A young company sells overhead observation to fire crews and power-line inspectors. It needs its first aircraft with those users this season. The product is a battery-powered coaxial helicopter drone that carries a stabilised camera turret. Crews work from small clearings and car parks, so the aircraft must be compact and must hold still over one spot in wind. New pilots fly on a safety line tied to the ground.

The camera must see by day and by night, all round, without unwinding. Customers will also bring instruments of their own, which already have a standard bolt pattern. Two people handle the aircraft, and they swap batteries outdoors with cold hands. If the autopilot fails, the crew must still be able to cut rotor power from the ground.

| Need | Target or limit |
|---|---|
| Volume | 25 a year |
| Payload | 3 kg, on four M5 on a 100 mm circle |
| Hover time with the camera turret | 30 min |
| Mass without turret or payload | 17 kg |
| Take-off mass with full payload | at most 25 kg |
| Width over the rotors | at most 2.0 m |
| Height on the ground | at most 0.9 m |
| Wind while holding position | 50 km/h |
| Weather | -10 to 40 °C, showers |
| Camera | day and thermal; endless pan; from 10° above level to straight down |
| Battery change | under 5 min, no loose fasteners |
| Power cut by radio | independent of the autopilot |
| Safety line | can be tied on for any flight, clear of the rotors |
| Cost to build, with its share of tooling | about €15,000 |

## Design

## Thirty minutes sets the rotor and the mass

The pieces add up to about 18.9 kg with a 1.4 kg turret, so 20.5 kg with a 3 kg payload.

- **Hover.** 18.9 kg is 185 N. Over a 1.8 m disc (2.54 m²) the air moves at √(185 / (2 × 1.225 × 2.54)) = 5.5 m/s, which is 1,010 W ideal. At about 0.6 overall efficiency that makes 1,700 W.
- **Battery.** Two 22 Ah packs in series give 44.4 V × 22 Ah = 977 Wh, or 34 min to empty. A 1.5 m rotor would need 1,700 × 1.8/1.5 = 2,040 W and be flat in 29 min.
- **Overspeed.** At 1,100 rpm a blade pulls 0.25 kg × 0.5 m × (115 rad/s)² = 1.65 kN.
- **Wind.** 50 km/h is 118 Pa. On about 0.2 m² that is 24 N, a lean of 7°.
- **One foot first.** The full 201 N lands on one leg.

## Two rotors, and still things at both ends

The legs hang below both rotors, and a satellite receiver and a radio antenna sit above them. Neither may turn, and both need leads.

| Choice | Alternative | Why it loses |
|---|---|---|
| Fixed hollow mast, rotors on bearings round it | Two concentric turning shafts | Legs and antennas need extra bearings, and leads must cross turning parts |
| One motor, one bevel pinion between two crowns | A motor for each rotor | Second controller, belt and freewheels, with no more lift |
| Collective and cyclic pitch on both rotors | Fixed pitch | The gears lock the two speeds together, so yaw must come from a pitch difference; wind needs cyclic |
| Three blades a rotor | Two | A stiff two-bladed hub shakes the camera twice a turn when it leans |
| Routed spruce blades | Moulded carbon | Moulds for two hands weigh on 25 aircraft at €15,000 |
| 2 mm 7075 decks | Carbon plate | About 45% lighter, but dearer and softer; the missed mass limit reopens this choice |

The mast is 25 × 21 mm steel tube. The body fills the space between the rotors, which are 280 mm apart.

## From 6,000 rpm to two opposite rotors

A 24:48 belt and 15:45 bevels give 6:1. The motor makes 60/(2π × 170) = 0.056 N m/A.

| Axis | Needs | Has |
|---|---|---|
| Both rotors | With 3 kg, 1,700 × (20.5/18.9)^1.5 = 1,920 W; × 0.85 / 105 rad/s = 16 N m in hover | 55 A × 0.056 × 6 = 18, about 17 N m after losses; 21 N m at 68 A |
| Freewheels on the pinion | 21/3 = 7 N m | 2 × 9.3 N m |
| Each swashplate servo | 2 N m a blade / 36.8 mm = 54 N; × 18 mm = 1.0 N m | 1.2 N m rated, 3 peak |
| Camera pan and tilt | 0.5 kg, 10 mm off balance: 0.05 N m | 0.3 N m direct drive |

The blade's 2 N m is an estimate to be tested. Hover at 3 kg leaves about 1 N m to spare at the rotors, also on estimates, so the motor's heat at that load has to be measured. The freewheels let the rotors run on if the motor stops. Each rotor turns on two angular-contact bearings with centres 137 mm apart, which carry its leaning moment.

## Holding a blade that pulls 1.65 kN

The grip turns on two ball bearings and a thrust bearing. An M6 bolt retains it: with the grip's own mass, 1.8 kN / 20 mm² = 90 MPa. The 12 mm spindle has one diameter throughout, so no shoulder lies where it bends most. Its cross bolt is level, where flapping strains the hole least. Neither the spindle's fatigue there nor the strength of the glued wooden root is shown yet: both have to be worked out, and the root pull-tested, before a rotor turns.

The two hands of blade look alike, and a swapped one would run upside down or tail first. So the root plates end at four distances behind the bolt: 12.5 and 20 mm on the two faces of an upper blade, 17.5 and 15 mm on those of a lower one. Pins in the forks stop a wrong or turned-over blade at least 2 mm before its bolt hole lines up; one bolted on while folded can't swing straight. The right blades still fold both ways. The pins go in after the grip's bearings, which pass through the fork.

Wood alone would be tail-heavy. A brass nose from 500 to 780 mm radius moves the outer blade's mass centre to a quarter of the chord, against flutter.

## Heat and rain in a closed body

The motor loses about 200 W. A 60 mm fan blows air through a duct round it and out of thirty 11 mm holes. An estimated 43 m³/h warms by 200 / (0.012 × 1.2 × 1,005) = 14 K. Air enters at the open mouths of the cones. Rain that follows drains through the decks and out of the lower mouth.

## Keeping rotor shake out of the picture

The rotors turn at 17 Hz and blades pass at 50 Hz. Without its top plate the turret weighs 1.3 kg. It hangs on four dampers of 8 N/mm upright, which give √(32,000/1.3)/2π = 25 Hz, between the two. Sideways they have only 3 N/mm each, or √(12,000/1.3)/2π = 15 Hz. That is close to the rotors' 17 Hz, so sideways shake has to be tested. The turret hangs well below its dampers, so it also swings; their sideways rate must be worked out to keep both motions clear of 17 and 50 Hz. Two keepers catch the turret if the dampers tear.

## Making 25 a year

| Pieces | Material | Process, and what it asks |
|---|---|---|
| Hubs, grips, pitch arms, swash rings | 7075-T6 | Turned and milled; inside corners rounded for the cutter |
| Mast, sleeves, spindles | 42CrMo4 | Turned; spindles hardened and ground |
| Crowns, pinion | 16MnCr5 | Turned, teeth milled, case-hardened, then lapped and kept as a set |
| Gearbox, housings, camera arm | 6061-T6 | Turned and milled |
| Decks | 7075-T6 | Laser-cut flat |
| Cone halves, belly shells | ABS | Thermoformed; no undercut |
| Blades | Spruce, brass, 6061-T6 plates | Routed, glued, pinned |
| Duct, trays, cap, turret shells, feet | PA12 | Powder-printed, no tooling |
| Swash balls, guides, follower arms | Acetal | Turned or milled; run dry |
| Legs | 7075-T6 tube, 22 × 1.5 mm | Sawn and drilled |

All four cone halves share one form and both belly shells another, so six mouldings need two tools. Motor, belt, pulleys, bearings, servos, batteries, radio and cameras are bought.

## Leads, assembly and field work

Leads to the cap, legs and turret run inside the mast; none crosses a rotor plane outside it. The battery return is laced to its feed, to spare the compass. Lamp, range finder and turret have plugs, so legs and turret come off without cutting a lead.

The gearbox is built on the mast first, then the decks, swashplates, hubs, cap, cones, blades, legs and turret. The cones are halves, so they come off sideways with the rotors in place. The motor slides in 10 mm to release the belt. For a battery change the belly shells open on four captive quarter-turn studs, and each pack slides out.

## Check against the brief

| Target | Verdict |
|---|---|
| 25 a year | Not shown. Two forming tools and no blade moulds suit it, but the hours for each aircraft have to be worked out, gear cutting above all |
| 3 kg on a 100 mm circle | Pattern met, with four 5.5 mm holes on 100 mm; flight at 3 kg to be tested. Each payload gets its own dampers, 6 N/mm each per kg, and a lanyard in place of the turret's keepers, which need two more holes |
| 30 min hover | To be tested: 34 min to empty at 1,700 W. Thirty take 850 of the 977 Wh, before electronics and cold take their share; if that falls short, the packs must grow, and the mass with them. At 3 kg, about 1,920 W leaves no reserve |
| 17 kg without turret or payload | Missed: 18.9 - 1.4 = 17.5 kg estimated, before the legs are thickened. Carbon decks save 0.5 kg if the aluminium pair weighs 0.5 / 0.45 = 1.1 kg, which leaves the legs' extra mass over the limit; will the buyer take that? Carbon is softer, so the loaded decks must be checked against the rotors' 17 Hz, and their pressed-in nuts must be bonded instead. |
| 25 kg at take-off | Met: 20.5 kg estimated |
| 2.0 m wide | Met: 1.8 m |
| 0.9 m high | Met: 0.79 m |
| 50 km/h wind | To be tested |
| -10 to 40 °C, showers | To be tested; the open mouths allow no sealing rating |
| Camera | Met: day and thermal, endless pan, +20° to -100°. The three legs cross the view near level |
| Battery change | No loose fasteners: met, with four captive studs. Time to be tested, with cold hands |
| Radio power cut | To be tested; the radio's own relay opens the contactor |
| Safety line | Ties to the legs near the feet, below the rotors; snatch load to be tested. One strand is drawn rising to within 0.1 m of the lower rotor's plane, and must be led lower. A shock absorber at the line's ground end, not in the model yet, is to give at 250 N. All on one leg and square to it, that is 250 N × 0.57 m / 464 mm³ = 307 MPa, about two thirds of yield; its stroke has to come from the snatch test. A sideways pull also strains the lead hole just beyond the plug, which has to be reckoned in when the wall is chosen |
| €15,000 | Not costed, which has to be done before release. Spruce blades, formed ABS and printed parts serve it; carbon decks add to it |

Weak spots I accept, unless a change or a test is named:

- **Legs.** One foot first gives 201 N × 0.51 m / 464 mm³ = 221 MPa where the tube leaves its plug, a little under half of yield. A 2 m/s fall without lift bends the legs and reaches the ball, which hangs 73 mm above the ground. A bent leg can tip turning blades into the ground, so the tubes need a thicker wall, at some cost in mass. It has to be worked out together with the mast's thin end in the leg hub, which must not bend first.
- **Blades.** Freedom from flutter is untested, and must be proved on a guarded stand before the first flight. The model that follows doesn't yet have thicker legs, turret dampers of a new sideways rate, carbon decks, or the safety line's shock absorber and lower run; these and the tests still open, flutter and power cut first, hold up its release. A first aircraft with users this season is therefore not shown, and needs a dated plan.
- **Gears.** End-milling the bevel teeth is slow.
- **Estimates.** Air flow, cone stiffness and mount frequencies need a rig, above all the turret's 15 Hz sideways.

design.py (build123d, millimetres) builds the pieces and their assembly, and ends with product, the parts list, where each made piece names the folder of its shop programs. Its other words: bodies: what moves as one, the first standing still; joins: how the copies of a body hold; joints: a tree, each at 0 in the pose drawn; stops: copies that meet at the end of a range; loops: pins that close a linkage; couples: gears, screws, belts and cables; cables: drawn only; order: each copy with the way it comes from, and how far; show: about six seconds of the product at work; yearly: how many are made in a year; spec: the ratings, loads, sizes and flows of such a product; drives: what moves each axis; tools: tool points with their payload; balances: it walks, flies, swims or balances. Part 1 of 5:

FILE: design.py
import functools
import math

from build123d import *


# ---------------------------------------------------------------- main sizes
# Heights count from the body's mid-plane, azimuths inside it from the tail, where the drive lies. The lower half is the upper half turned over about the heading.
MID_HEIGHT = 556
HEADING = 256  # where the red leg points
ROTOR_R, ROTOR_Z, BLADE_COUNT = 900, 140, 3
ROTOR_PHASES = (232, 180)  # first blade of the upper and of the lower rotor
ROTOR_RPM, TOP_RPM = 1000, 1100
SLIP = 0.02  # off the shaft, where a pilot or bearing slides on
RUN = 0.05  # off the shaft, where it runs
PRESS = 0.01  # off the seat of a bearing's outer ring
PINION_PRESS, WARM_PRESS, PULLEY_PRESS = 0.02, 0.03, 0.045  # off an aluminium seat of the drive, so that it is still tight at 70 C; these rings go in warm, with retaining compound
FREEWHEEL_PRESS, PIN_PRESS = 0.02, 0.04  # on the freewheel's seat; on a spring pin, grooved pin or sprung plug as it sits
COLD_PLAY = 0.2  # where acetal runs on or in aluminium, from -20 to 70 C
LEAD_IN = 0.5
PITCHES = {2.5: 0.45, 3: 0.5, 4: 0.7, 5: 0.8, 6: 1.0}
CLEAR = {2.5: 2.9, 3: 3.4, 4: 4.5, 5: 5.5, 6: 6.6}

# mast and gearbox
MAST_D, MAST_BORE, MAST_END_D, MAST_HALF = 25, 21, 23.5, 193
MAST_THREAD_Z, MAST_PITCH, MAST_STEP_Z, MAST_PIN_Z, MAST_PIN_D = 156, 1, 167, 181, 5
MAIN_BEARING = (25, 42, 9)  # 71905
CENTRE_HALF, CENTRE_D, CAVITY_D, WEB_HALF, SPOKE_W = 29, 101, 94, 7, 14
BOSS_D, BOSS_HALF, BOSS_ROOT_D = 30.5, 13, 38
MESH_SHIM = 0.5  # behind each crown and under the pinion's housing: chosen from 0.3 to 0.7 to set contact and backlash
GREASE_AZ, VENT_AZ, PLUG_HEIGHT, PLUG_THREAD, NIPPLE_H, VENT_H = 210, 150, 6, 6, 10, 8  # the case takes 30 g of NLGI 1 gear grease, and 2 g more every 10 hours
CENTRE_PIN_D, CENTRE_PIN_L, CENTRE_PIN_R, HARNESS_D, HARNESS_BORE = 6, 45, 9.5, 10, 9
BOLT_R, BOLT_LOBE_D = 53, 11
PAD_X, PAD_W, PAD_BOLT, PAD_BORE = 58, 52, 19, 37
MODULE, PINION_TEETH, CROWN_TEETH, FACE_W, SHIFT, BACKLASH = 2, 15, 45, 12, 0.35, 0.3
CROWN_WEB_Z, CROWN_BACK_Z, CROWN_BORE, CROWN_BOLT_R = 16, 22, 47, 27.5
SLEEVE_D, SLEEVE_BORE, SLEEVE_TOP_Z, FLANGE_D, FLANGE_T, RELIEF_D = 30, 26, 146, 64, 6, 35
MAGNET_R, MAGNET_D, MAGNET_T = 28, 4, 2
NECK_D, NECK_BORE, NECK_TOP_Z, NECK_FLANGE_D, NECK_FLANGE_T, NECK_COLLAR_D = 35, 31, 111, 115, 4, 37.5
SPIGOT_H, SPIGOT_BORE, ORING_CORD, ORING_GROOVE_DEPTH, ORING_GROOVE_W, PAD_RING_DEPTH = 5, 86, 1.5, 1.2, 2, 4.5
SEAL = (30, 40, 4)
STOP_RING = (33.2, 39.7, 1.1)  # DIN 5417 SP35
# each locknut is run up 7 degrees past contact (0.02 mm, about 280 N of preload), and is locked where it stands by three brass pads on the thread; the pinned mast head or leg hub stands behind it
LOCKNUT_AF, LOCKNUT_T, LOCKNUT_SCREW_Z, LOCKNUT_SCREW_AZ, LOCK_PAD_D = 36, 7, 4, (90, 210, 330), 2.5

# belt drive
PINION_BEARING, FREEWHEEL = (15, 28, 7), (12, 32, 10)  # 6902 sealed, CSK12
PINION_BEARING_X = (49, 79)
PINION_SHOULDER_D, PINION_SEAT_END, PINION_END, PINION_THREAD, UNDERCUT_R = 18.5, 108.5, 118, 10, 0.5
HOUSING_FLANGE_D, HOUSING_FLANGE_T, HOUSING_D, HOUSING_BORE = 64, 5, 34, 24
BELT_PITCH, BELT_W, BELT_BACK, BELT_LINE, GROOVE_D, GROOVE_DEPTH, TOOTH_TIP_R = 5, 20, 1.7, 0.57, 3.3, 2.2, 0.43  # HTD 5M
PULLEY_TEETH, MOTOR_TEETH, PULLEY_X, PULLEY_W = 48, 24, 88, 22
PULLEY_HOLE_R, PULLEY_HOLE_D = 25.5, 13
MOTOR_Y, MOTOR_X, MOTOR_D, MOTOR_L, MOTOR_SHAFT_D, MOTOR_CIRCLE = 82.8, 120, 63, 74, 10, 44  # 6374 outrunner
MOTOR_PLATE_T, MOTOR_PLATE_W, MOTOR_PLATE_BORE, MOTOR_FOOT = 6, 80, 24, 32
BELT_SLACK, BELT_TAKE_UP = 10, 2  # the motor slides in to take the belt over its flange, and out to tension it
BELT_WINDOW, SERVICE_WINDOW = (86, 112, -45, 42), (86, 141, -45, 32)  # in both decks, x and y from and to: where the belt runs, and where belt and large pulley slide off the shaft and come out
MOTOR_KEY, KEYWAY_DEPTH = (3, 18), 1.8  # DIN 6885 A 3 x 3 x 18

# motor cooling: air comes in at the cones' mouths and passes packs and controller; the fan blows it against the motor's side, along and through the motor, and out at the tail.
# 2500 mm2 at the fan, 2200 past and through the motor and 2850 at the outlet pass about 43 m3/h at 60 Pa, which 200 W warm by 14 K
FAN, FAN_HOLES, FAN_BORE, FAN_X, FAN_BOSS = (60, 60, 25), 50, 57, 144, (8, 6)
DUCT_Y, DUCT_LIP_Y, DUCT_TAIL, DUCT_PLAY = (40.5, 132), 113, ((203, 40.5), (243, 56)), 0.5  # the cheeks' inner faces leave the motor room to slide
DUCT_WALL, DUCT_BOSS, DUCT_BOSS_X, LEAD_NOTCH = 2, (8, 10), 160, (7, -1, 21)
MOTOR_VENT, MOTOR_LEAD_Z = (22, 6), (18, 12, 6, 1)
OUTLET_D, OUTLET_PITCH, OUTLET_COUNT, OUTLET_Y = 11, 13, (6, 5), 94

# rotor head
HUB_D, HUB_ARM_R, HUB_ARM_W, HUB_TOP = 48, 37, 22, 19
SKIRT_D, SKIRT_DROP, SKIRT_SCREW_DROP, SKIRT_SCREW_AZ, DOG_D, DOG_L = 40, 24, 18, 25, 3.5, 1.5  # ISO 4028 M5
SPINDLE_DEPTH, CROSS_BOLT_R = 20, 29
GRIP_BEARING, THRUST_BEARING = (12, 21, 5), (12, 21, 5)  # 6801, F12-21M
RETAINER_D, LAND_L, SHIM_D, SHIM_T, RETAINER_T = 14.8, 27, 15, 1, 2
GRIP_D, FORK_D, GRIP_END_R, FORK_R, FORK_PLAY, BLADE_BOLT_R, ROOT_BOLT_FIT = 28, 32, 120, 86, 0.2, 108, 6.1
GRIP_FLAT, GRIP_FLAT_END, CHEEK_FLAT, CHEEK_START, ARM_SCREW_R = 12.5, 59.5, 15, 96, (46.5, 53.5)
LINK_R, LINK_AZ, PITCH_ARM_T, PITCH_ARM_W = 48, 50, 7, 5
FOLLOWER_AZ, FOLLOWER_R, FOLLOWER_DROP, FOLLOWER_T, FOLLOWER_W, LUG_W, PIVOT_D = 85, 25, 20, 7, 12, 6, 3
FOLLOWER_LINK_L, DOG_FIT, CROSS_BOLT_FIT, SPINDLE_THREAD, RETAINER_BORE, GRIP_LAND_BORE = 18, 3.6, 5.1, 12, 6.2, 13
BALL_D, STUD_NECK, STUD_THREAD, SOCKET_L, ROD_START = 6, 6, 5, 13, 6.5  # M3 ball link

# blade; rows are radius, chord, thickness, nose ahead of the pitch axis, incidence
ROOT_T, ROOT_FLAT_W, BUSH_D, ROOT_PLATE, ROOT_BOLT = 15, 32, 10, (60, 20, 3), (40, 28)  # the bolt's length and its plain shank
ROOT_END_R, ROOT_HALF, ROOT_WAIST = 16.5, 14, ((132, -14), (180, -45))  # the root is round behind its bolt and narrow beside it, so that the blade folds 110 degrees either way
# how far the root plates reach behind the bolt: on the upper blade's outer and inner face, then on the lower blade's, outer being away from the body. Pins in the forks stop every blade but their own
PLATE_ENDS, KEY_PIN, KEY_TIP, KEY_PLAY = (12.5, 20, 17.5, 15), (3, 6), 8.2, 0.5
# the brass nose brings the outer blade's centre of mass to a quarter of the chord, which keeps it free of flutter to 1600 rpm; further inboard it would couple twist with the second flap mode
NOSE_SPAN, NOSE_W, NOSE_PIN, NOSE_PIN_IN, NOSE_PIN_STEP = (500, 780), 6, (2, 12), 3, 110
CONING, CONING_R, CAMBER, TRAILING_EDGE = 2, 190, 0.02, 1.0
BLADE_ROWS = [(91, 38, 21, 14, 0), (135, 38, 21, 14, 0), (220, 70, 9, 19, 9.5), (780, 70, 9, 19, 5.5), (850, 60, 7, 15, 5), (ROTOR_R, 36, 4.5, 2, 4.5)]

# swashplates and servos
SWASH_Z, SWASH_TRAVEL, SWASH_BALL_D, SWASH_BALL_W, SOCKET_HALF = 91, 8, 44, 18, 5.5
SWASH_BEARING = (55, 68, 7)  # 6711
SWASH_CAP_D, SWASH_SCREW_R, TURNING_D, TURNING_LIP, PITCH_BALL_DROP = 58, 24.8, 74, 1.5, 3
RING_SCREW_R, RING_SCREW_AZ, RING_LUG_D = 36.6, 110, 7
FIXED_D, FIXED_T, SERVO_BALL_DROP, SERVO_BALL_R, FIXED_ARM_W = 62, 8, 14, 54, 7
GUIDE_PIN_D, GUIDE_PIN_L, GUIDE_BOSS_R, GUIDE_PIN_R = 4, 35, 52, 42
GUIDE_R, GUIDE_T, GUIDE_W, GUIDE_H, GUIDE_SLOT, GUIDE_FOOT, GUIDE_BALL_D, GUIDE_BORE = 68, 12, 20, 64, 44, 6, 8, 8.1
SERVO_L, SERVO_W, SERVO_BACK, SERVO_FRONT, SERVO_TAB_L, SERVO_TAB_T = 40, 20, 26.5, 11.5, 54, 2.5  # standard servo case
SERVO_OFFSET, SERVO_HOLES, SPLINE_D, SPLINE_H = 10, (48, 10), 6, 5.5  # 25T servo spline
SERVO_Z, SERVO_AZ, HORN_L, HORN_T = 50, 60, 18, 4
MOUNT_L, MOUNT_T, MOUNT_FOOT = 58, 6, 12

# decks and what they carry
DECK_D, DECK_T, DECK_BORE = 424, 2, 84
DECK_WINDOWS = [(84, 30, 14), (126, 40, 16), (178, 50, 20)]  # radius, diameter, count
SPACER_R, SPACER_D, SPACER_THREAD, SPACER_AZ, POST_H = 202, 8, 8, (8, 78, 150, 210, 282, 352), 25
PACK, PACK_AZ, PACK_R, PACK_SPACER = (91, 206, 61), 114, 152, (58, 30)
PLUG_Z, PLUG_PINS, PLUG_PIN_L, PLUG_POLES, PLUG_BODY = 44, (6, 7), 10, 10, (22, 13, 13)  # the plus pin is the thinner
TAPE_T, SIDE_PAD, TOP_PAD, PAD_Y = 1, (50, 24, 5), (70, 16, 6), 62  # soft foam, squeezed by about a third on a pack of nominal size
TRAY_T, TRAY_FLOOR, TRAY_H, TRAY_PLAY, TRAY_MOUTH, TRAY_FLARE, TRAY_FOOT, TRAY_EAR = 2, 1, 32, 3.5, 40, (14, 4), (12, 3), (-20, 86)
STRAP_W, STRAP_T, STRAP_Z = 25, 1.2, 18.5
ESC, ESC_AT = (52, 73, 28), (167, -10, 0)  # x, y, turn
POWER_BOARD, POWER_AT, POWER_HOLES, BOARD_T, STANDOFF_H, WIRE_PITCH = (100, 70), (110, -100, 0), (90, 60), 1.6, 8, 14
POWER_EAVES = 10  # the upper deck is whole over the varnished power board and so far round it, and keeps drips off it
POWER_TERMINALS = {"battery +": (-30, 20), "motor +": (30, 20), "regulator": (45, -12), "payload": (35, -8), "sense": (-36, -7), "radio": (-16, -30), "fan": (-26, -30), "lamp": (-36, -30)}
RADIO, RADIO_AT = (55, 77, 22), (115, -96, -40)
BEC, BEC_AT = (30, 60, 22), (-28, -78, -90)
BACKUP, BACKUP_AT, BACKUP_STRAP_W = (32, 70, 16), (-128, 16, 0), 20
FUSE, FUSE_AT, CONTACTOR, CONTACTOR_AT = (24, 50, 16), (-160, 66, -20), (24, 50, 20), (-160, -66, 20)
AVIONICS, AVIONICS_AT, AVIONICS_WALL, AVIONICS_POSTS, AVIONICS_POST = (56, 80, 22), (119, -93, -38), 3, (46, 70), 9
PILOT_BOARD, PILOT_HOLES, PILOT_SEAT, PILOT_FLOOR, LID_T, HARNESS_NOTCH = (48, 58), (38, 48), 6, 2, 1.5, (30, 8)
GASKET_T, GASKET_SEAT, LANE_COUNT, LANE_PITCH, LANE_D, PILOT_VENT_Z = 1.5, (1.5, 1), 6, 4.5, 2, 15  # the lid lands on metal, and squeezes its gasket by a third
# hollow mounts, as diameter, height and wall, and their rates in N/mm: the 0.12 kg autopilot and the 1.3 kg turret each bounce at 25 Hz, between the rotor's 17 and the blades' 50.
# Another payload brings its own dampers, of 6 N/mm for each kg
ISOLATOR, ISOLATOR_RATE, PAYLOAD_DAMPER, DAMPER_RATES = (10, 10, 0.5), 0.75, (18, 18, 1.2), (8, 3)
PILOT_TERMINALS = {"supply": (-6, -24), "upper servos": (19, -12), "lower servos": (-19, -12), "motor": (-19, 0), "satellite receiver": (-6, 24), "radio": (19, 0),
                   "range finder": (7, 24), "rotor speed": (-19, 12), "camera": (19, 12)}
UNIT_SCREW, UNIT_THREAD = 15, 7  # from the middle of a bought unit to its two screws, and their threads' depth
PORT_R, PORT_D, ARMING, ARMING_AZ, LOW_ANTENNA, LOW_ANTENNA_AZ, LOW_ANTENNA_H = 172, 25, (24, 50, 36), 180, (16, 40, 6), 216, 39

BODY_D, BELLY_R, BELLY_HALF, SKIN, SEAM_GAP = 500, 80, 75.5, 1.5, 5
CONE_MOUTH_R, CONE_TOP_Z, CONE_RIM_R, CONE_RIM_Z, CONE_SKIN, CONE_PAINT = 62, 116, 188, 78, 1.2, 0.04
CONE_FLANGE_R, CONE_FLANGE_T, CONE_SKIRT_Z, CONE_EDGE_R, COVER_HOLE = 210, 1.1, 54, 3, 5.5
CONE_GAP, PORT_AZ = 0.4, 60  # each cone comes off in two halves; the port is so far from their joint
# a strap laps under each joint, glued to the plain half and screwed to the ported one: the closed cone's first mode is 65 Hz or more, above the 55 Hz at which the blades pass
LAP_R, LAP_W, LAP_T, LAP_SCREW_R, LAP_SCREW_Y, LAP_HOLE, LAP_BOSS = (66, 183), 26, 2, (90, 130, 170), 6.5, 4, (8, 5.5)
# rain runs from the upper cone over a foam strip onto the belly; what falls in at the mouth drains through the decks and the lower mouth, and the belly drains at the foot of its seams
RIM_SEAL_Z, RIM_SEAL_T, SEAM_PAD_R, SEAM_PAD_W, SEAM_PAD_SQUEEZE, PORT_SEAL = (70, 77), 4, (194.5, 217), 12, 1, (19, 26, 17)
SEAM_STUD_Y, SEAM_POST_HALF, SEAM_POST_T, SEAM_LUG_R, SEAM_LUG_Y, SEAM_PLAY = 37, 18, 7, 203, 9, 0.2
STUD_HEAD, STUD_D, STUD_WAIST, STUD_HOLE, RECEPTACLE_D, RECEPTACLE_FLANGE, STUD_WIRE, STUD_WIRE_Z = (11, 1.8), 6, 5, 8, 9, (12, 1), 1.2, 5.5  # quarter-turn fastener
CAP_D, CAP_R, CAP_Z, CAP_WALL, CAP_SCREW_R, TOP_PLATE_T = 186, 100, 170, 1.6, 78, 2
HEAD_D, HEAD_FLANGE_D, HEAD_FLANGE_T, HEAD_SCREW_R = 32, 60, 4, 25
GNSS, GNSS_AT, ANTENNA_AT = (36, 50, 14), (0, -52, 90), (0, 42, 90)

# landing gear
LEG_ANGLE, LEG_D, LEG_WALL, LEG_L = 33, 22, 1.5, 618
LEG_PIVOT_R, LEG_PIVOT_Z, LEG_BOLT_STEP, LEG_PIN_D, LEG_PIN_IN = 52, -175, 20, 5, 18
LEG_HUB_D, LEG_HUB_R, LEG_HUB_T, LEG_HUB_BOSS, LEG_FORK_W = 50, 77, 26, 4, 22
TONGUE_T, TONGUE_FIT, TONGUE_BACK, TONGUE_L, LEG_BOLT_FIT, PLUG_COLLAR, PLUG_L, PLUG_BORE = 12, 11.9, 8, 34, 5.1, 4, 36, 12
FOOT_D, FOOT_EDGE, FOOT_H = 72, 3, 10
LAMP_AT, LAMP_BAND_D, LAMP_BAND_W, LAMP_OUT, LAMP_D, LAMP_L, LEAD_HOLE_D, LAMP_LEAD_DROP = 362, 28, 12, 20, 8, 24, 3.5, 60
LAMP_PLUG, LEAD_GROOVE_W = (7, 20), 6  # the legs' leads leave the mast in grooves of the leg hub, above the payload plate
FINDER, FINDER_LENS, FINDER_LEG, FINDER_OFFSET = (18, 40, 18), 12, 2, (19, -35)  # from the leg's upper pin, so that it looks down from under the rotor and past the turret
FINDER_BAND, FINDER_SHELF_T, FINDER_WEB_T = (28, 16), 3, 8

# camera turret
PAYLOAD_PLATE_T, PAYLOAD_CIRCLE = 3, 100  # four M5 on a 100 circle
PAYLOAD_LUG, PAYLOAD_SCREW_Z = (30, 14, 13), 7.5  # reach, width and height of the three lugs that go round the leg hub
KEEPER, KEEPER_R, KEEPER_AZ, KEEPER_HOLE = (6, 25), 38, 80, 8.5  # ISO 7379; two keepers stand free in the plate, and catch the turret if its dampers tear
BOX_W, BOX_H, BOX_WALL, BOX_TOP, BOX_SCREW, GLAND_DROP, GLAND_D, GLAND_L = 104, 64, 2, 3, 45, 22, 8, 7
BOX_VENT_AT, BOX_VENT_D, BOX_VENT_HOLE = (26, 27), 9, 6.5
DRUM_D, DRUM_H, DRUM_WALL, DRUM_SCREW_R, PAN_DECK_T = 180, 32, 2, 84, 3
COLLAR_OD, COLLAR_GAP, BALL_OD, BALL_Z, BALL_WALL, BALL_SLOT, PAN_TURN = 112, 1.5, 165, -400, 2, 7, 20
COLLAR_PEAK, COLLAR_SIDE = 19, 9  # the skirt's depth over the ball's slot and at its sides
COLLAR_NECK_D, COLLAR_GRIP = 38, 5
GIMBAL_BEARING, GIMBAL_BORE, GIMBAL_TOP, GIMBAL_SPIGOT = (17, 26, 5), 11, 16, (30, 2)  # 6803
GIMBAL_FLANGE_D, GIMBAL_FLANGE_T, GIMBAL_BOLT_R, GIMBAL_END, GIMBAL_END_D, GIMBAL_END_T, GIMBAL_SCREW_R, KEY_DEPTH = 46, 5, 19.3, 22, 32, 12, 12.75, 3
GIMBAL_STATOR, GIMBAL_ROTOR, STATOR_Z, CUP_D, BOND = (30, 50, 13), (16, 29.2, 10), 19, 53, 0.04  # frameless motor 50 x 8, bonded in
SLIP_RING, SLIP_FLANGE, SLIP_STUB, SLIP_BUSH_L = (22, 27), (44, 3), (8, 12), 6  # capsule slip ring
GIMBAL_CONTROLLER, GIMBAL_CONTROLLER_AT, GYRO = (18, 56, 30), (-39, 0, 0), (12, 12, 3)
ARM_T, KEY_W, TILT_RANGE, CIRCLIP = 5, 5.1, (-100, 20), (16.2, 19.6, 1)
LENS_Y, WINDOW_D, WINDOW_T, WINDOW_X, CAMERA_W, CAMERA_X, CAMERA_EAR = 38, 30, 2, 60, 26, 41, 17
BALL_SCREW_R, BALL_SCREW_ANGLES = 73, (140, 225, 305)
BALL_DRAIN_D = 5  # in the seam under the ball, for the rain that comes in at the slot

# sizes that follow
DECK_Z = CENTRE_HALF + NECK_FLANGE_T
DECK_TOP = DECK_Z + DECK_T
CONE_FLANGE_Z = DECK_TOP + POST_H
NECK_GROOVE_D, PAD_GROOVE_D = (bore - 2 * ORING_GROOVE_DEPTH for bore in (CAVITY_D, PAD_BORE))
FREEWHEEL_X = PULLEY_X + 1
BOSS_FACE, HOUSING_X = BOSS_HALF - MESH_SHIM, PAD_X + MESH_SHIM
DUCT_FRONT = MOTOR_X - MOTOR_PLATE_T - DUCT_PLAY
RECEPTACLE_Z = SKIN + SEAM_PLAY
CONE_DISTANCE = MODULE * math.hypot(PINION_TEETH, CROWN_TEETH) / 2
PINION_CONE = math.degrees(math.atan2(PINION_TEETH, CROWN_TEETH))
PULLEY_D, MOTOR_PULLEY_D = (teeth * BELT_PITCH / math.pi - 2 * BELT_LINE for teeth in (PULLEY_TEETH, MOTOR_TEETH))
THRUST_AT = SHIM_T + GRIP_BEARING[2] + LAND_L  # along the spindle, from the hub's face
SHIM_AT = THRUST_AT + THRUST_BEARING[2]
SPINDLE_END = SHIM_AT + SHIM_T + GRIP_BEARING[2]
BUSH_L = ROOT_T + 2 * ROOT_PLATE[2]
FORK_GAP = BUSH_L + FORK_PLAY  # wider than the bearings, which go in through it, so that the cheeks are flat
NOSE_MID, NOSE_L = sum(NOSE_SPAN) / 2, NOSE_SPAN[1] - NOSE_SPAN[0]
SERVO_TAB_V = STUD_NECK + HORN_T + 1 + SERVO_FRONT
PITCH_LINK_L = ROTOR_Z - SWASH_Z + PITCH_BALL_DROP
SERVO_LINK_L = SWASH_Z - SERVO_BALL_DROP - SERVO_Z
FOOT_REACH = (MID_HEIGHT + LEG_PIVOT_Z - FOOT_H) / math.sin(math.radians(LEG_ANGLE))  # along the leg
TUBE_AT = TONGUE_L + PLUG_COLLAR
PAYLOAD_Z = -MAST_STEP_Z - LEG_HUB_T - LEG_HUB_BOSS - PAYLOAD_PLATE_T
BOX_Z = PAYLOAD_Z - PAYLOAD_DAMPER[1]
PAN_Z = BOX_Z - BOX_H
ARM_L = PAN_Z - GIMBAL_END + KEY_DEPTH - BALL_Z
ROTOR_SEAT_Z = STATOR_Z + (GIMBAL_STATOR[2] - GIMBAL_ROTOR[2]) / 2
GIMBAL_SHAFT_TOP = ROTOR_SEAT_Z + GIMBAL_ROTOR[2]
SLIP_STUB_Z = GIMBAL_SHAFT_TOP - SLIP_BUSH_L
MIN = (Align.CENTER, Align.CENTER, Align.MIN)
MAX = (Align.CENTER, Align.CENTER, Align.MAX)


# ---------------------------------------------------------------- helpers
def polar(r, angle):
    return r * math.cos(math.radians(angle)), r * math.sin(math.radians(angle))


def around(r, count, start=0, z=0):
    return [Pos(*polar(r, start + 360 * k / count), z) for k in range(count)]


def corners(w, h, z=0):
    return [Pos(x * w / 2, y * h / 2, z) for x, y in ((1, 1), (-1, 1), (-1, -1), (1, -1))]


def outward(r, angle, z=0, aside=0):
    """A place on a round piece's side, with its z pointing away from the axis."""
    return Rot(0, 0, angle) * Pos(r, aside, z) * Rot(0, 90, 0)


def turned(*outline):
    """The half section of a round piece, through (diameter, z) or (diameter, z, chamfer)."""
    points, flat = [], [Vector(c[0] / 2, c[1]) for c in outline]
    for k, corner in enumerate(outline):
        here, sides = flat[k], (flat[k - 1], flat[(k + 1) % len(flat)])
        points += [here + (side - here).normalized() * corner[2] for side in sides] if len(corner) > 2 else [here]
    with BuildSketch(Plane.XZ) as half:
        Polygon(*points, align=None)
    return half.sketch


class Drilled(BasePartObject):
    """A hole down from its place. A blind thread has its tap drill three pitches deeper."""

    def __init__(self, d, depth, blind_thread=False):
        tool = Solid.make_cylinder(d / 2, depth + 1, Plane((0, 0, -depth)))
        if blind_thread:
            tool += Solid.make_cylinder((d - PITCHES[d]) / 2, depth, Plane((0, 0, -depth - 3 * PITCHES[d])))
        super().__init__(tool, mode=Mode.SUBTRACT)


def round_inside(sketch, radius):
    """The inside corners of an outline, rounded for the cutter."""
    face = sketch.faces()[0]
    ring = lambda v: [Vector(v) + Vector(*polar(0.05, a)) for a in range(7, 360, 24)]
    return fillet([v for v in face.outer_wire().vertices() if sum(map(face.is_inside, ring(v))) > 8], radius)


def cone_point(cone, distance, height):
    """Diameter and z of a point on a bevel gear, by its distance from the apex and its height over the pitch cone."""
    s, c = math.sin(math.radians(cone)), math.cos(math.radians(cone))
    return 2 * (distance * s + height * c), distance * c - height * s


def bevel_flank(teeth, shift, count=3):
    """A tooth space's flank at the heel, root to past the tip: half its width and its height over the pitch cone."""
    cone = math.asin(MODULE * teeth / 2 / CONE_DISTANCE)
    base = math.asin(math.sin(cone) * math.cos(math.radians(20)))
    unwound = lambda g: math.acos(math.cos(g) / math.cos(base)) / math.sin(base) - math.acos(math.tan(base) / math.tan(g)) if g > base else 0
    space = (math.pi / 2 - 2 * shift * math.tan(math.radians(20)) + BACKLASH / 2 / MODULE) / teeth
    flank = []
    for k in range(count):
        g = cone + math.atan(MODULE * (shift - 1.2 + 2.3 * k / (count - 1)) / CONE_DISTANCE)
        a = space - unwound(cone) + unwound(g)
        x, y, z = math.sin(g) * math.cos(a), math.sin(g) * math.sin(a), math.cos(g)
        reach = CONE_DISTANCE / (x * math.sin(cone) + z * math.cos(cone))
        flank.append((reach * y, reach * (x * math.cos(cone) - z * math.sin(cone))))
    return flank


def bevel_space(teeth, shift):
    """Two sections of one tooth space, inside the toe and outside the heel."""
    cone, sections = math.asin(MODULE * teeth / 2 / CONE_DISTANCE), []
    for size in (0.66, 1.06):
        flank = [(w * size, h * size) for w, h in bevel_flank(teeth, shift, 5)]
        ray = Vector(math.sin(cone), 0, math.cos(cone))
        with BuildSketch(Plane(ray * CONE_DISTANCE * size, x_dir=(0, -1, 0), z_dir=ray)) as space:
            with BuildLine():
                right, left = Spline(*flank), Spline(*[(-w, h) for w, h in flank])
                Line(left @ 0, right @ 0)
                Polyline(left @ 1, left @ 1 + (0, 1), right @ 1 + (0, 1), right @ 1)
            make_face()
        sections.append(space.sketch.face())
    return sections


def pulley_outline(d, teeth):
    """HTD grooves: a round floor, open flanks and rounded tips."""
    with BuildSketch() as rim:
        Circle(d / 2)
        with PolarLocations(d / 2 - GROOVE_DEPTH + GROOVE_D / 2, teeth):
            Circle(GROOVE_D / 2, mode=Mode.SUBTRACT)
            Rectangle(GROOVE_D, GROOVE_D, align=(Align.MIN, Align.CENTER), mode=Mode.SUBTRACT)
        fillet([v for v in rim.vertices() if Vector(v).length > d / 2 - 0.01], TOOTH_TIP_R)
    return rim.sketch


def blade_row(r):
    """Chord, thickness, nose and incidence at a radius, eased from row to row."""
    k = max(i for i, row in enumerate(BLADE_ROWS[:-1]) if row[0] <= r)
    a, b = BLADE_ROWS[k], BLADE_ROWS[k + 1]
    t = (r - a[0]) / (b[0] - a[0])
    ease = (t, t * t * (3 - 2 * t), t, t * t, t * (1 + t) / 2)[k]
    return [u + (v - u) * ease for u, v in zip(a[1:], b[1:])]


def aerofoil(r, hand, count=10):
    """Points round the blade at a radius, from the trailing edge over the nose and back; NACA four-digit thickness."""
    chord, thick, nose, incidence = blade_row(r)
    rise = max(r - CONING_R, 0) * math.tan(math.radians(CONING))
    points = []
    for k in range(-count, count + 1):
        x = 1 - math.cos(k * math.pi / 2 / count)
        half = 5 * thick * (0.2969 * x**0.5 - 0.126 * x - 0.3516 * x**2 + 0.2843 * x**3 - 0.1036 * x**4) + x * TRAILING_EDGE / 2
        arch = 4 * CAMBER * (chord - BLADE_ROWS[0][1]) * x * (1 - x)
        point = Vector(r, nose - x * chord, arch - math.copysign(half, k)).rotate(Axis.X, incidence)
        points.append(Vector(r, point.Y, hand * (point.Z + rise)))
    return points


def aerofoil_section(r, hand):
    points = aerofoil(r, hand)
    skin = Edge.make_spline(points, parameters=list(range(len(points))))
    return Face(Wire([skin, Edge.make_line(points[-1], points[0])]))


def nose_point(r, hand):
    """Where the back of the brass nose crosses the camber line."""
    chord, _, nose, incidence = blade_row(r)
    x = NOSE_W / chord
    point = Vector(r, nose - NOSE_W, 4 * CAMBER * (chord - BLADE_ROWS[0][1]) * x * (1 - x)).rotate(Axis.X, incidence)
    return Vector(r, point.Y, hand * (point.Z + (r - CONING_R) * math.tan(math.radians(CONING))))


def nose_seat(hand):
    """The brass nose's place on a blade: z along the span and x forward. Turned end for end, it fits the other hand."""
    span = nose_point(NOSE_SPAN[1], hand) - nose_point(NOSE_SPAN[0], hand)
    return Plane(nose_point(NOSE_MID, hand), x_dir=(0, 1, 0), z_dir=(hand * span.X, 0, hand * span.Z)).location


def cone_skin(inside):
    """The cone's outer or inner line, from its mouth to its skirt, as (radius, z)."""
    t = CONE_SKIN * inside
    top, step = CONE_FLANGE_Z + CONE_FLANGE_T * (1 - inside), CONE_RIM_R + 4 - t
    return [(CONE_MOUTH_R - t, CONE_TOP_Z), (CONE_MOUTH_R + 1 - t, CONE_TOP_Z - 3 - 0.75 * t), (CONE_RIM_R - 0.85 * t, CONE_RIM_Z - 0.8 * t),
            (step + 0.2 * t, top), (CONE_FLANGE_R - 0.85 * t, top), (CONE_FLANGE_R + 1.5 - t, CONE_SKIRT_Z)]


def on_deck(where):
    return Pos(*where[:2]) * Rot(0, 0, where[2])


# ---------------------------------------------------------------- patterns
FLIP = Rot(180, 0, 0)
ALONG_X = Rot(0, 90, 0)  # a round piece's z along +x
ALONG_Y = Rot(-90, 0, 0)
NECK_BOLTS = around(BOLT_R, 6, 30)
CROWN_BOLTS = around(CROWN_BOLT_R, 6)
PAD_BOLTS = corners(2 * PAD_BOLT, 2 * PAD_BOLT)
MOTOR_BOLTS = around(MOTOR_CIRCLE / 2, 4, 45)
BLADE_AZ = [360 * k / BLADE_COUNT for k in range(BLADE_COUNT)]
SERVO_STATIONS = [Rot(0, 0, SERVO_AZ + a) for a in (0, 120, 240)]
SERVO_SEAT = Pos(SERVO_BALL_R + HORN_L, SERVO_TAB_V, SERVO_Z) * Rot(90, 0, 0)
SERVO_SCREWS = [Pos(SERVO_OFFSET) * p for p in corners(*SERVO_HOLES)]
MOUNT_FEET = [Pos(SERVO_BALL_R + HORN_L + SERVO_OFFSET + s * MOUNT_FOOT, SERVO_TAB_V + MOUNT_T / 2) for s in (-1, 1)]
GUIDE_FEET = [Pos(GUIDE_R, s * GUIDE_FOOT) for s in (-1, 1)]
SWASH_SCREWS, RING_SCREWS = around(SWASH_SCREW_R, 3), around(RING_SCREW_R, 3, RING_SCREW_AZ)
SPACERS = [Pos(*polar(SPACER_R, a)) for a in SPACER_AZ]
MOTOR_FEET = [Pos(MOTOR_X - MOTOR_PLATE_T / 2, MOTOR_Y + s * MOTOR_FOOT) for s in (-1, 1)]
SEAMS = [Rot(0, 0, a) for a in (0, 180)]
SEAM_FEET = [Pos(SEAM_LUG_R, s * SEAM_LUG_Y) for s in (-1, 1)]
PACKS = [Rot(0, 0, s * PACK_AZ) * Pos(PACK_R, 0) for s in (1, -1)]
TRAY_HALF = [size / 2 + TRAY_PLAY for size in PACK[:2]]
TRAY_OUT = [half + TRAY_T + TRAY_FOOT[0] / 2 for half in TRAY_HALF]
TRAY_SCREWS = [Pos(x, s * y) for x, y in ((-TRAY_OUT[0], TRAY_EAR[1]), (TRAY_EAR[0], TRAY_OUT[1])) for s in (-1, 1)]
INNER_SPACERS = [pack * Pos(-PACK_SPACER[0], s * PACK_SPACER[1]) for pack in PACKS for s in (-1, 1)]  # they lift the decks' first mode to 25 Hz, between once and three times a turn
PACK_SOCKET = Pos(PACK[0] / 2, 0, PLUG_Z) * ALONG_X
POLES = [Pos(s * PLUG_POLES / 2) for s in (-1, 1)]  # plus above, minus below
SIDE_PADS = [*[Pos(-SIDE_PAD[0] / 4, s * TRAY_HALF[1], TRAY_H / 2) * Rot(s * 90, 0, 0) for s in (-1, 1)],
             *[Pos(-TRAY_HALF[0], s * PAD_Y, TRAY_H / 2) * ALONG_X * Rot(0, 0, 90) for s in (-1, 1)]]
TOP_PADS = [pack * Pos(0, s * PAD_Y) for pack in PACKS for s in (-1, 1)]
UNIT_SCREWS = [Pos(0, s * UNIT_SCREW) for s in (-1, 1)]
ARMING_AT, LOW_ANTENNA_AT = (*polar(PORT_R, ARMING_AZ), 0), (*polar(PORT_R, LOW_ANTENNA_AZ), 90)
CONE_TURNS = (ARMING_AZ - PORT_AZ, -LOW_ANTENNA_AZ - PORT_AZ)  # of the upper and the lower half with the port
CAP_SCREWS, HEAD_SCREWS = around(CAP_SCREW_R, 4, ROTOR_PHASES[0] - 45), around(HEAD_SCREW_R, 3, 60)
LEG_AXIS = Pos(LEG_PIVOT_R, 0, LEG_PIVOT_Z) * Rot(0, 90 + LEG_ANGLE, 0)  # z runs down the leg
LEG_AZ = (0, 120, 240)
LUG_AZ = [a + 60 for a in LEG_AZ]
KEEPERS = [Pos(*polar(KEEPER_R, s * KEEPER_AZ)) for s in (1, -1)]
PAYLOAD_SCREWS = around(PAYLOAD_CIRCLE / 2, 4, 45)
BOX_SCREWS, DRUM_SCREWS = corners(2 * BOX_SCREW, 2 * BOX_SCREW), around(DRUM_SCREW_R, 4)
GIMBAL_BOLTS = around(GIMBAL_BOLT_R, 3, 60)
YOKE_SCREWS, COVER_SCREWS = around(GIMBAL_SCREW_R, 2), around(GIMBAL_SCREW_R, 2, 90)
BALL_SCREWS = [Pos(*polar(BALL_SCREW_R, a - 90)) for a in BALL_SCREW_ANGLES]
CAMERA_SCREWS = [Pos(-CAMERA_X, s * CAMERA_EAR) for s in (-1, 1)]
NOSE_PINS = [Pos(0, 0, k * NOSE_PIN_STEP) * ALONG_X for k in (-1, 0, 1)]
KEY_SEATS = [outward(KEY_TIP, a, BLADE_BOLT_R - HUB_ARM_R - PLATE_ENDS[k] - KEY_PLAY - KEY_PIN[0] / 2) for k, a in ((0, 180), (2, 180), (3, 0))]  # on a grip: the first for the upper rotor, the others for the lower
GREASE_PORTS = [outward(BOLT_R + BOLT_LOBE_D / 2, a, PLUG_HEIGHT) for a in (GREASE_AZ, VENT_AZ)]
FAN_SEAT = Pos(FAN_X, DUCT_Y[1] + DUCT_WALL) * ALONG_Y
FAN_SCREWS = corners(FAN_HOLES, FAN_HOLES)
DUCT_SCREWS = [Pos(DUCT_BOSS_X, DUCT_Y[0] - DUCT_WALL - DUCT_BOSS[0] / 2), Pos(DUCT_FRONT - DUCT_WALL - DUCT_BOSS[0] / 2, DUCT_Y[1] - DUCT_BOSS[0] / 2)]
KEY_SEAT = Rot(0, 0, 90) * Pos(MOTOR_SHAFT_D / 2 - KEYWAY_DEPTH, 0, PULLEY_X + PULLEY_W / 2 - MOTOR_X) * ALONG_X


def on_belly(y, z):
    """A place on the belly's skin, with its z along the skin's normal."""
    up, turn = math.degrees(math.asin(z / BELLY_R)), math.degrees(math.asin(2 * y / BODY_D))
    return Rot(0, 0, turn) * Pos(BODY_D / 2 - BELLY_R, 0) * Rot(0, 90 - up, 0) * Pos(0, 0, BELLY_R)


SEAM_STUDS = [on_belly(s * SEAM_STUD_Y, 0) for s in (1, -1)]
OUTLET_STEPS = [[(k - (count - 1) / 2) * OUTLET_PITCH for k in range(count)] for count in OUTLET_COUNT]
OUTLETS = [on_belly(OUTLET_Y + y, z) * Rot(0, 0, 90) for y in OUTLET_STEPS[0] for z in OUTLET_STEPS[1]]


# ---------------------------------------------------------------- mast and gearbox
def make_mast():
    d = MAST_D - SLIP
    half = [(d, MAST_STEP_Z, LEAD_IN), (MAST_END_D - SLIP, MAST_STEP_Z), (MAST_END_D - SLIP, MAST_HALF, LEAD_IN), (MAST_BORE, MAST_HALF)]
    with BuildPart() as mast:
        revolve(turned(*half, *[(c[0], -c[1], *c[2:]) for c in half[::-1]]), Axis.Z)
        with Locations(outward(d / 2, 90)):
            Drilled(CENTRE_PIN_D, d)
        with Locations(outward(d / 2, 180)):
            Drilled(HARNESS_D, d / 2)
        with Locations(*[outward(d / 2, 0, s * MAST_PIN_Z) for s in (1, -1)]):
            Drilled(MAST_PIN_D, d)
    return mast.part


def make_locknut():
    with BuildPart() as nut:
        with BuildSketch(Plane.XY.offset(1)):
            RegularPolygon(LOCKNUT_AF / 2, 6, major_radius=False)
        extrude(amount=LOCKNUT_T - 1)
        Cylinder(BOSS_D / 2, 1, align=MIN)
        Hole(MAST_D / 2)
        with Locations(*[outward(LOCKNUT_AF / 2, a, LOCKNUT_SCREW_Z) for a in LOCKNUT_SCREW_AZ]):
            Drilled(4, LOCKNUT_AF / 4)
    return nut.part


def make_gearbox_centre():
    with BuildPart() as centre:
        with BuildSketch() as plan:
            Circle(CENTRE_D / 2)
            with Locations(*NECK_BOLTS):
                Circle(BOLT_LOBE_D / 2)
            Rectangle(PAD_X, PAD_W, align=(Align.MIN, Align.CENTER))
            round_inside(plan.sketch_local, 5.5)
        extrude(amount=CENTRE_HALF, both=True)
        room = turned((BOSS_ROOT_D, WEB_HALF), (CAVITY_D, WEB_HALF), (CAVITY_D, CENTRE_HALF - LEAD_IN), (CAVITY_D + 2 * LEAD_IN, CENTRE_HALF), (0, CENTRE_HALF),
                      (0, BOSS_FACE), (BOSS_D, BOSS_FACE), (BOSS_D, BOSS_HALF - 2), (BOSS_ROOT_D, BOSS_HALF - 2))
        for side in (Pos(), FLIP):
            revolve(side * room, Axis.Z, mode=Mode.SUBTRACT)
        with BuildSketch() as windows:
            Circle(CAVITY_D / 2)
            Circle(BOSS_ROOT_D / 2, mode=Mode.SUBTRACT)
            Rectangle(SPOKE_W, CENTRE_D, mode=Mode.SUBTRACT)
            Rectangle(CENTRE_D, SPOKE_W, align=(Align.MAX, Align.CENTER), mode=Mode.SUBTRACT)
            fillet([v for v in windows.vertices() if abs(v.Y) > 1], 5.5)
        extrude(amount=WEB_HALF, both=True, mode=Mode.SUBTRACT)
        Hole(MAST_D / 2)
        with Locations(*[side * Pos(0, 0, CENTRE_HALF) * p for side in (Pos(), FLIP) for p in NECK_BOLTS]):
            Drilled(4, 10, blind_thread=True)
        with Locations(outward(PAD_X, 0)):
            Drilled(PAD_BORE, PAD_X - CAVITY_D / 2 + 6)
            Cone(PAD_BORE / 2, PAD_BORE / 2 + LEAD_IN, LEAD_IN, align=MAX, mode=Mode.SUBTRACT)
            with Locations(*PAD_BOLTS):
                Drilled(4, 8, blind_thread=True)
        with Locations(*[outward(BOLT_R + BOLT_LOBE_D / 2, a) for a in (90, 270)]):
            Drilled(CENTRE_PIN_D, BOLT_R)
        with Locations(outward(CENTRE_D / 2, 180)):
            Drilled(HARNESS_D, CENTRE_D / 2)
        with Locations(*GREASE_PORTS):  # they open between the crowns, and are reached with the packs out
            Drilled(PLUG_THREAD, BOLT_LOBE_D + 2)
    return centre.part


def make_crown_gear():
    """The two crowns and their pinion are lapped as a set after hardening, and stay together"""
    cone, toe = 90 - PINION_CONE, CONE_DISTANCE - FACE_W
    tip = MODULE * (1 - SHIFT)
    heel, inner = cone_point(cone, CONE_DISTANCE, tip), cone_point(cone, toe, tip * toe / CONE_DISTANCE)
    with BuildPart() as crown:
        revolve(turned((CROWN_BORE, CROWN_WEB_Z), (inner[0] - 2, CROWN_WEB_Z, LEAD_IN), (inner[0] - 2, inner[1]), inner, heel,
                       (heel[0], CROWN_BACK_Z - 3), (heel[0] - 14, CROWN_BACK_Z), (CROWN_BORE, CROWN_BACK_Z, LEAD_IN)), Axis.Z)
        space = loft(bevel_space(CROWN_TEETH, -SHIFT), mode=Mode.PRIVATE)
        with PolarLocations(0, CROWN_TEETH):
            add(space, mode=Mode.SUBTRACT)
        with Locations(*CROWN_BOLTS):
            Hole(CLEAR[4] / 2)
    return crown.part


def make_pinion():
    toe, tip = CONE_DISTANCE - FACE_W, MODULE * (1 + SHIFT)
    heel, nose = cone_point(PINION_CONE, CONE_DISTANCE, tip), cone_point(PINION_CONE, toe, tip * toe / CONE_DISTANCE)
    back = cone_point(PINION_CONE, CONE_DISTANCE, -3)
    seat, tight = PINION_BEARING[0], FREEWHEEL[0] + FREEWHEEL_PRESS
    with BuildPart() as pinion:
        revolve(turned((0, nose[1]), nose, heel, back, (PINION_SHOULDER_D, back[1], LEAD_IN), (PINION_SHOULDER_D, PINION_BEARING_X[0]), (seat, PINION_BEARING_X[0]),
                       (seat, PULLEY_X, LEAD_IN), (tight, PULLEY_X), (tight, PINION_SEAT_END, LEAD_IN), (PINION_THREAD, PINION_SEAT_END), (PINION_THREAD, PINION_END, 0.8), (0, PINION_END)), Axis.Z)
        with Locations((0, 0, PINION_BEARING_X[0] + UNDERCUT_R)):
            Torus(seat / 2, UNDERCUT_R, mode=Mode.SUBTRACT)
        space = loft(bevel_space(PINION_TEETH, SHIFT), mode=Mode.PRIVATE)
        with PolarLocations(0, PINION_TEETH):
            add(space, mode=Mode.SUBTRACT)
    return pinion.part


def make_sleeve():
    outside, width = MAIN_BEARING[1] - PRESS, MAIN_BEARING[2]
    top, pilot = SLEEVE_TOP_Z - BOSS_HALF, CROWN_BORE - SLIP
    with BuildPart() as sleeve:
        revolve(turned((outside, 0, LEAD_IN), (pilot, 0, LEAD_IN), (pilot, width), (FLANGE_D, width), (FLANGE_D, width + FLANGE_T, LEAD_IN), (SLEEVE_D - SLIP, width + FLANGE_T),
                       (SLEEVE_D - SLIP, top, 0.8), (SLEEVE_BORE, top), (SLEEVE_BORE, width + 1), (RELIEF_D, width + 1), (RELIEF_D, width), (outside, width)), Axis.Z)
        with Locations(*CROWN_BOLTS):
            Hole(2)
        with Locations(Pos(*polar(MAGNET_R, 30), width + FLANGE_T)):
            Drilled(MAGNET_D + 0.1, MAGNET_T)
        with Locations(*[outward(SLEEVE_D / 2, SKIRT_SCREW_AZ + a, ROTOR_Z - SKIRT_SCREW_DROP - BOSS_HALF) for a in BLADE_AZ]):
            Drilled(DOG_FIT, 4)  # for the dog points of the hub's set screws
    return sleeve.part


def make_neck():
    top, pilot, slide = NECK_TOP_Z - CENTRE_HALF, CAVITY_D - 2 * SLIP, NECK_D - COLD_PLAY
    low, high = (SWASH_Z + s * (SWASH_TRAVEL + SWASH_BALL_W / 2) - CENTRE_HALF for s in (-1, 1))
    groove = [-(SPIGOT_H + s * ORING_GROOVE_W) / 2 for s in (1, -1)]
    ring = high + STOP_RING[2] + 0.1
    with BuildPart() as neck:
        revolve(turned((SEAL[1], 0, LEAD_IN), (SPIGOT_BORE, 0), (SPIGOT_BORE, -SPIGOT_H), (pilot, -SPIGOT_H, LEAD_IN), (pilot, groove[0]), (NECK_GROOVE_D, groove[0]), (NECK_GROOVE_D, groove[1]),
                       (pilot, groove[1]), (pilot, 0), (NECK_FLANGE_D, 0), (NECK_FLANGE_D, NECK_FLANGE_T), (SEAL[1] + 6, NECK_FLANGE_T), (SEAL[1] + 6, SEAL[2] + 3, 1), (NECK_COLLAR_D, SEAL[2] + 3),
                       (NECK_COLLAR_D, low), (slide, low), (slide, high), (STOP_RING[0], high), (STOP_RING[0], ring), (slide, ring), (slide, top, LEAD_IN),
                       (NECK_BORE, top), (NECK_BORE, SEAL[2]), (SEAL[1], SEAL[2])), Axis.Z)
        with Locations(*NECK_BOLTS):
            Hole(CLEAR[4] / 2)
        with Locations((MAGNET_R, 0)):
            Hole(2.5)  # M5 for the speed sensor
    return neck.part


# ---------------------------------------------------------------- belt drive
def make_pinion_housing():
    outside, width = PINION_BEARING[1] - PINION_PRESS, PINION_BEARING[2]
    start, end, pilot = PINION_BEARING_X[0] - HOUSING_X, PINION_BEARING_X[1] + width - HOUSING_X, PAD_BORE - SLIP
    groove = [s * ORING_GROOVE_W / 2 - PAD_RING_DEPTH for s in (-1, 1)]
    with BuildPart() as housing:
        revolve(turned((outside, start, LEAD_IN), (pilot, start, LEAD_IN), (pilot, groove[0]), (PAD_GROOVE_D, groove[0]), (PAD_GROOVE_D, groove[1]), (pilot, groove[1]),
                       (pilot, 0), (HOUSING_FLANGE_D, 0), (HOUSING_FLANGE_D, HOUSING_FLANGE_T, LEAD_IN), (HOUSING_D, HOUSING_FLANGE_T),
                       (HOUSING_D, end, LEAD_IN), (outside, end, LEAD_IN), (outside, end - width), (HOUSING_BORE, end - width), (HOUSING_BORE, start + width), (outside, start + width)), Axis.Z)
        with Locations(*PAD_BOLTS):
            Hole(CLEAR[4] / 2)
    return housing.part

def make_housing_shim():
    with BuildPart() as shim:
        with BuildSketch():
            RectangleRounded(PAD_W - 2, PAD_W - 2, 6)
            Circle(PAD_BORE / 2 + 0.3, mode=Mode.SUBTRACT)
            with Locations(*PAD_BOLTS):
                Circle(CLEAR[4] / 2, mode=Mode.SUBTRACT)
        extrude(amount=MESH_SHIM)
    return shim.part


def tube(bore, outside, length):
    with BuildPart() as plain:
        Cylinder(outside / 2, length, align=MIN)
        Hole(bore / 2)
    return plain.part


def make_bearing_spacer():
    return tube(PINION_BEARING[0] + 0.2, PINION_SHOULDER_D - 0.5, PINION_BEARING_X[1] - PINION_BEARING_X[0] - PINION_BEARING[2])


def make_pulley_spacer():
    return tube(PINION_BEARING[0] + 0.2, PINION_SHOULDER_D - 0.5, FREEWHEEL_X - PINION_BEARING_X[1] - PINION_BEARING[2])


def make_motor_plate():
    with BuildPart() as plate:
        with BuildSketch():
            Rectangle(2 * DECK_Z, MOTOR_PLATE_W)
            Circle(MOTOR_PLATE_BORE / 2, mode=Mode.SUBTRACT)
            with Locations(*MOTOR_BOLTS):
                Circle(CLEAR[4] / 2, mode=Mode.SUBTRACT)
        extrude(amount=MOTOR_PLATE_T)
        with Locations(*[outward(DECK_Z, a, MOTOR_PLATE_T / 2, s * MOTOR_FOOT) for a in (0, 180) for s in (-1, 1)]):
            Drilled(4, 9, blind_thread=True)
    return plate.part


def duct_plan(out):
    """The room round the motor from above, so far outside the cheeks' inner faces."""
    (knee, end), near, far = DUCT_TAIL, DUCT_Y[0] - out, DUCT_Y[1] + out
    return [(DUCT_FRONT - out, near), (knee[0], knee[1] - out), (end[0], end[1] - out), (end[0], far), (DUCT_FRONT - out, far)]


def make_fan_duct():
    """Two cheeks close the room between the decks round the motor; beyond the decks' rim it has its own floor and roof, out to the holes in the belly."""
    with BuildPart() as duct:
        with BuildSketch():
            Polygon(*duct_plan(DUCT_WALL), align=None)
            Circle(DECK_D / 2 + DUCT_PLAY, mode=Mode.SUBTRACT)
        extrude(amount=DECK_TOP, both=True)
        with BuildSketch():
            Polygon(*duct_plan(DUCT_WALL), align=None)
        extrude(amount=DECK_Z, both=True)
        with BuildSketch():
            Polygon(*duct_plan(0), align=None)
            with Locations((MOTOR_X + DUCT_PLAY, DUCT_LIP_Y)):  # the motor plate closes the front
                Rectangle(MOTOR_X, DUCT_LIP_Y, align=(Align.MAX, Align.MAX))
        extrude(amount=DECK_Z, both=True, mode=Mode.SUBTRACT)
        revolve(belly_band(BELLY_R + 60, BELLY_R - SKIN - 1, DECK_TOP + 5), Axis.Z, 60, mode=Mode.SUBTRACT)
        with Locations((MOTOR_X + DUCT_PLAY, DUCT_Y[0], LEAD_NOTCH[1])):
            Box(LEAD_NOTCH[0], DUCT_WALL, LEAD_NOTCH[2] - LEAD_NOTCH[1], align=(Align.MIN, Align.MAX, Align.MIN), mode=Mode.SUBTRACT)
        with Locations(FAN_SEAT):
            Cylinder(FAN_BORE / 2, DUCT_WALL, align=MAX, mode=Mode.SUBTRACT)
            with Locations(*FAN_SCREWS):
                Cylinder(FAN_BOSS[0] / 2, FAN_BOSS[1], align=MAX)
                Drilled(4, FAN_BOSS[1])
        with Locations(*[Pos(0, 0, s * DECK_Z) * p * way for s, way in ((1, Pos()), (-1, FLIP)) for p in DUCT_SCREWS]):
            Box(DUCT_BOSS[0], DUCT_BOSS[0], DUCT_BOSS[1], align=MAX)
            Drilled(2.4, 9)
    return duct.part


# ---------------------------------------------------------------- rotor head
def make_hub():
    seat, bore, sleeve_end = HUB_TOP - MAIN_BEARING[2], MAIN_BEARING[1] - WARM_PRESS, SLEEVE_TOP_Z - ROTOR_Z
    with BuildPart() as hub:
        with BuildSketch() as plan:
            Circle(HUB_D / 2)
            with PolarLocations(HUB_ARM_R / 2, BLADE_COUNT):
                Rectangle(HUB_ARM_R, HUB_ARM_W)
            round_inside(plan.sketch_local, 4.5)
        extrude(amount=HUB_ARM_W / 2, both=True)
        Cylinder(HUB_D / 2, HUB_TOP, align=MIN)
        with BuildSketch(Plane.XY.offset(-HUB_ARM_W / 2)) as skirt:
            Circle(SKIRT_D / 2)
            with Locations(Rot(0, 0, FOLLOWER_AZ)):
                Rectangle(FOLLOWER_R + FOLLOWER_T / 2, LUG_W - 0.1, align=(Align.MIN, Align.CENTER))
            round_inside(skirt.sketch_local, 2.1)
        extrude(amount=HUB_ARM_W / 2 - SKIRT_DROP)
        revolve(turned((0, -SKIRT_DROP), (SLEEVE_D + 1, -SKIRT_DROP), (SLEEVE_D, LEAD_IN - SKIRT_DROP), (SLEEVE_D, sleeve_end), (SLEEVE_BORE + 1, sleeve_end), (SLEEVE_BORE + 1, seat - 1), (RELIEF_D, seat - 1),
                       (RELIEF_D, seat), (bore, seat), (bore, HUB_TOP - LEAD_IN), (bore + 1, HUB_TOP), (0, HUB_TOP)), Axis.Z, mode=Mode.SUBTRACT)
        with Locations(*[outward(HUB_ARM_R, a) for a in BLADE_AZ]):
            Drilled(GRIP_BEARING[0], SPINDLE_DEPTH)
        with Locations(*[Rot(0, 0, a) * CROSS_BOLT for a in BLADE_AZ]):
            Drilled(CROSS_BOLT_FIT, HUB_ARM_W / 2)
            Drilled(5, HUB_ARM_W)
        with Locations(*[outward(SKIRT_D / 2, SKIRT_SCREW_AZ + a, -SKIRT_SCREW_DROP) for a in BLADE_AZ]):
            Drilled(5, 7)
        with Locations(Rot(0, 0, FOLLOWER_AZ) * Pos(FOLLOWER_R, LUG_W / 2, -FOLLOWER_DROP) * ALONG_Y):
            Drilled(PIVOT_D, LUG_W + 1)
    return hub.part


CROSS_BOLT = Pos(CROSS_BOLT_R, -HUB_ARM_W / 2) * Rot(90, 0, 0)  # it lies level, where flapping strains the spindle least


def make_spindle():
    """One diameter from end to end: no shoulder lies where it is bent most."""
    d = GRIP_BEARING[0] - SLIP
    with BuildPart() as spindle:
        revolve(turned((0, 1 - SPINDLE_DEPTH), (d, 1 - SPINDLE_DEPTH, LEAD_IN), (d, SPINDLE_END, LEAD_IN), (0, SPINDLE_END)), Axis.Z)
        with Locations((0, 0, SPINDLE_END)):
            Drilled(6, SPINDLE_THREAD, blind_thread=True)
        with Locations(outward(d / 2, 90, CROSS_BOLT_R - HUB_ARM_R)):
            Drilled(CROSS_BOLT_FIT, d)
    return spindle.part


def make_retainer():
    return tube(RETAINER_BORE, RETAINER_D, RETAINER_T)


def make_grip():
    """Along z from the hub's face; the pitch arm sits on +y, the blade bolt runs along x."""
    seat, land, end = GRIP_BEARING[1] - PRESS, SHIM_T + GRIP_BEARING[2], GRIP_END_R - HUB_ARM_R
    fork = FORK_R - HUB_ARM_R
    with BuildPart() as grip:
        revolve(turned((seat, SHIM_T, LEAD_IN), (GRIP_D, SHIM_T, 1), (GRIP_D, fork - 12), (FORK_D, fork - 6), (FORK_D, end, 1), (seat, end), (seat, THRUST_AT), (GRIP_LAND_BORE, THRUST_AT),
                       (GRIP_LAND_BORE, land + 0.5), (seat - 4, land + 0.5), (seat - 4, land), (seat, land)), Axis.Z)
        with BuildSketch(Plane.XZ):  # the fork, with its lead-in
            Polygon((0, fork), (FORK_GAP / 2, fork), (FORK_GAP / 2, end - 1), (FORK_GAP / 2 + 1, end), (0, end), align=None)
            mirror(about=Plane.YZ)
        extrude(amount=FORK_D, both=True, mode=Mode.SUBTRACT)
        with Locations(*[outward(CHEEK_FLAT, a, end) for a in (0, 180)]):
            Box(2 * (GRIP_END_R - CHEEK_START), GRIP_D, 4, align=MIN, mode=Mode.SUBTRACT)
        with Locations(outward(GRIP_FLAT, 90)):
            Box(2 * (GRIP_FLAT_END - HUB_ARM_R), GRIP_D, 4, align=MIN, mode=Mode.SUBTRACT)
        with Locations(*[outward(GRIP_FLAT, 90, r - HUB_ARM_R) for r in ARM_SCREW_R]):
            Drilled(3, GRIP_FLAT)
        with Locations(outward(FORK_D / 2, 0, BLADE_BOLT_R - HUB_ARM_R)):
            Drilled(ROOT_BOLT_FIT, FORK_D)
        with Locations(*[p * Pos(0, 0, FORK_D / 2 - KEY_TIP) for p in KEY_SEATS]):  # all grips are alike; their pins make the difference
            Drilled(KEY_PIN[0], FORK_D / 2 - KEY_TIP)
    return grip.part


def make_pitch_arm():
    """In the blade's plane, with the mast at the origin."""
    face, root = LINK_R - STUD_NECK, GRIP_FLAT + PITCH_ARM_W
    eye = [Vector(x, y).rotate(Axis.Z, LINK_AZ) for x, y in ((face, -4), (face, 4), (face - 7, 4), (face - 7, -4))]
    with BuildPart() as arm:
        with BuildSketch() as plan:
            Polygon((ARM_SCREW_R[0] - 6.5, GRIP_FLAT), (ARM_SCREW_R[1] + 4, GRIP_FLAT), (ARM_SCREW_R[1] + 4, root), (ARM_SCREW_R[0] - 4.5, root), *eye, align=None)
            round_inside(plan.sketch_local, 3.2)
        extrude(amount=PITCH_ARM_T / 2, both=True)
        with Locations(*[Pos(r, root) * ALONG_Y for r in ARM_SCREW_R]):
            Drilled(CLEAR[3], PITCH_ARM_W)
        with Locations(outward(face, LINK_AZ)):
            Drilled(3, 7)
    return arm.part
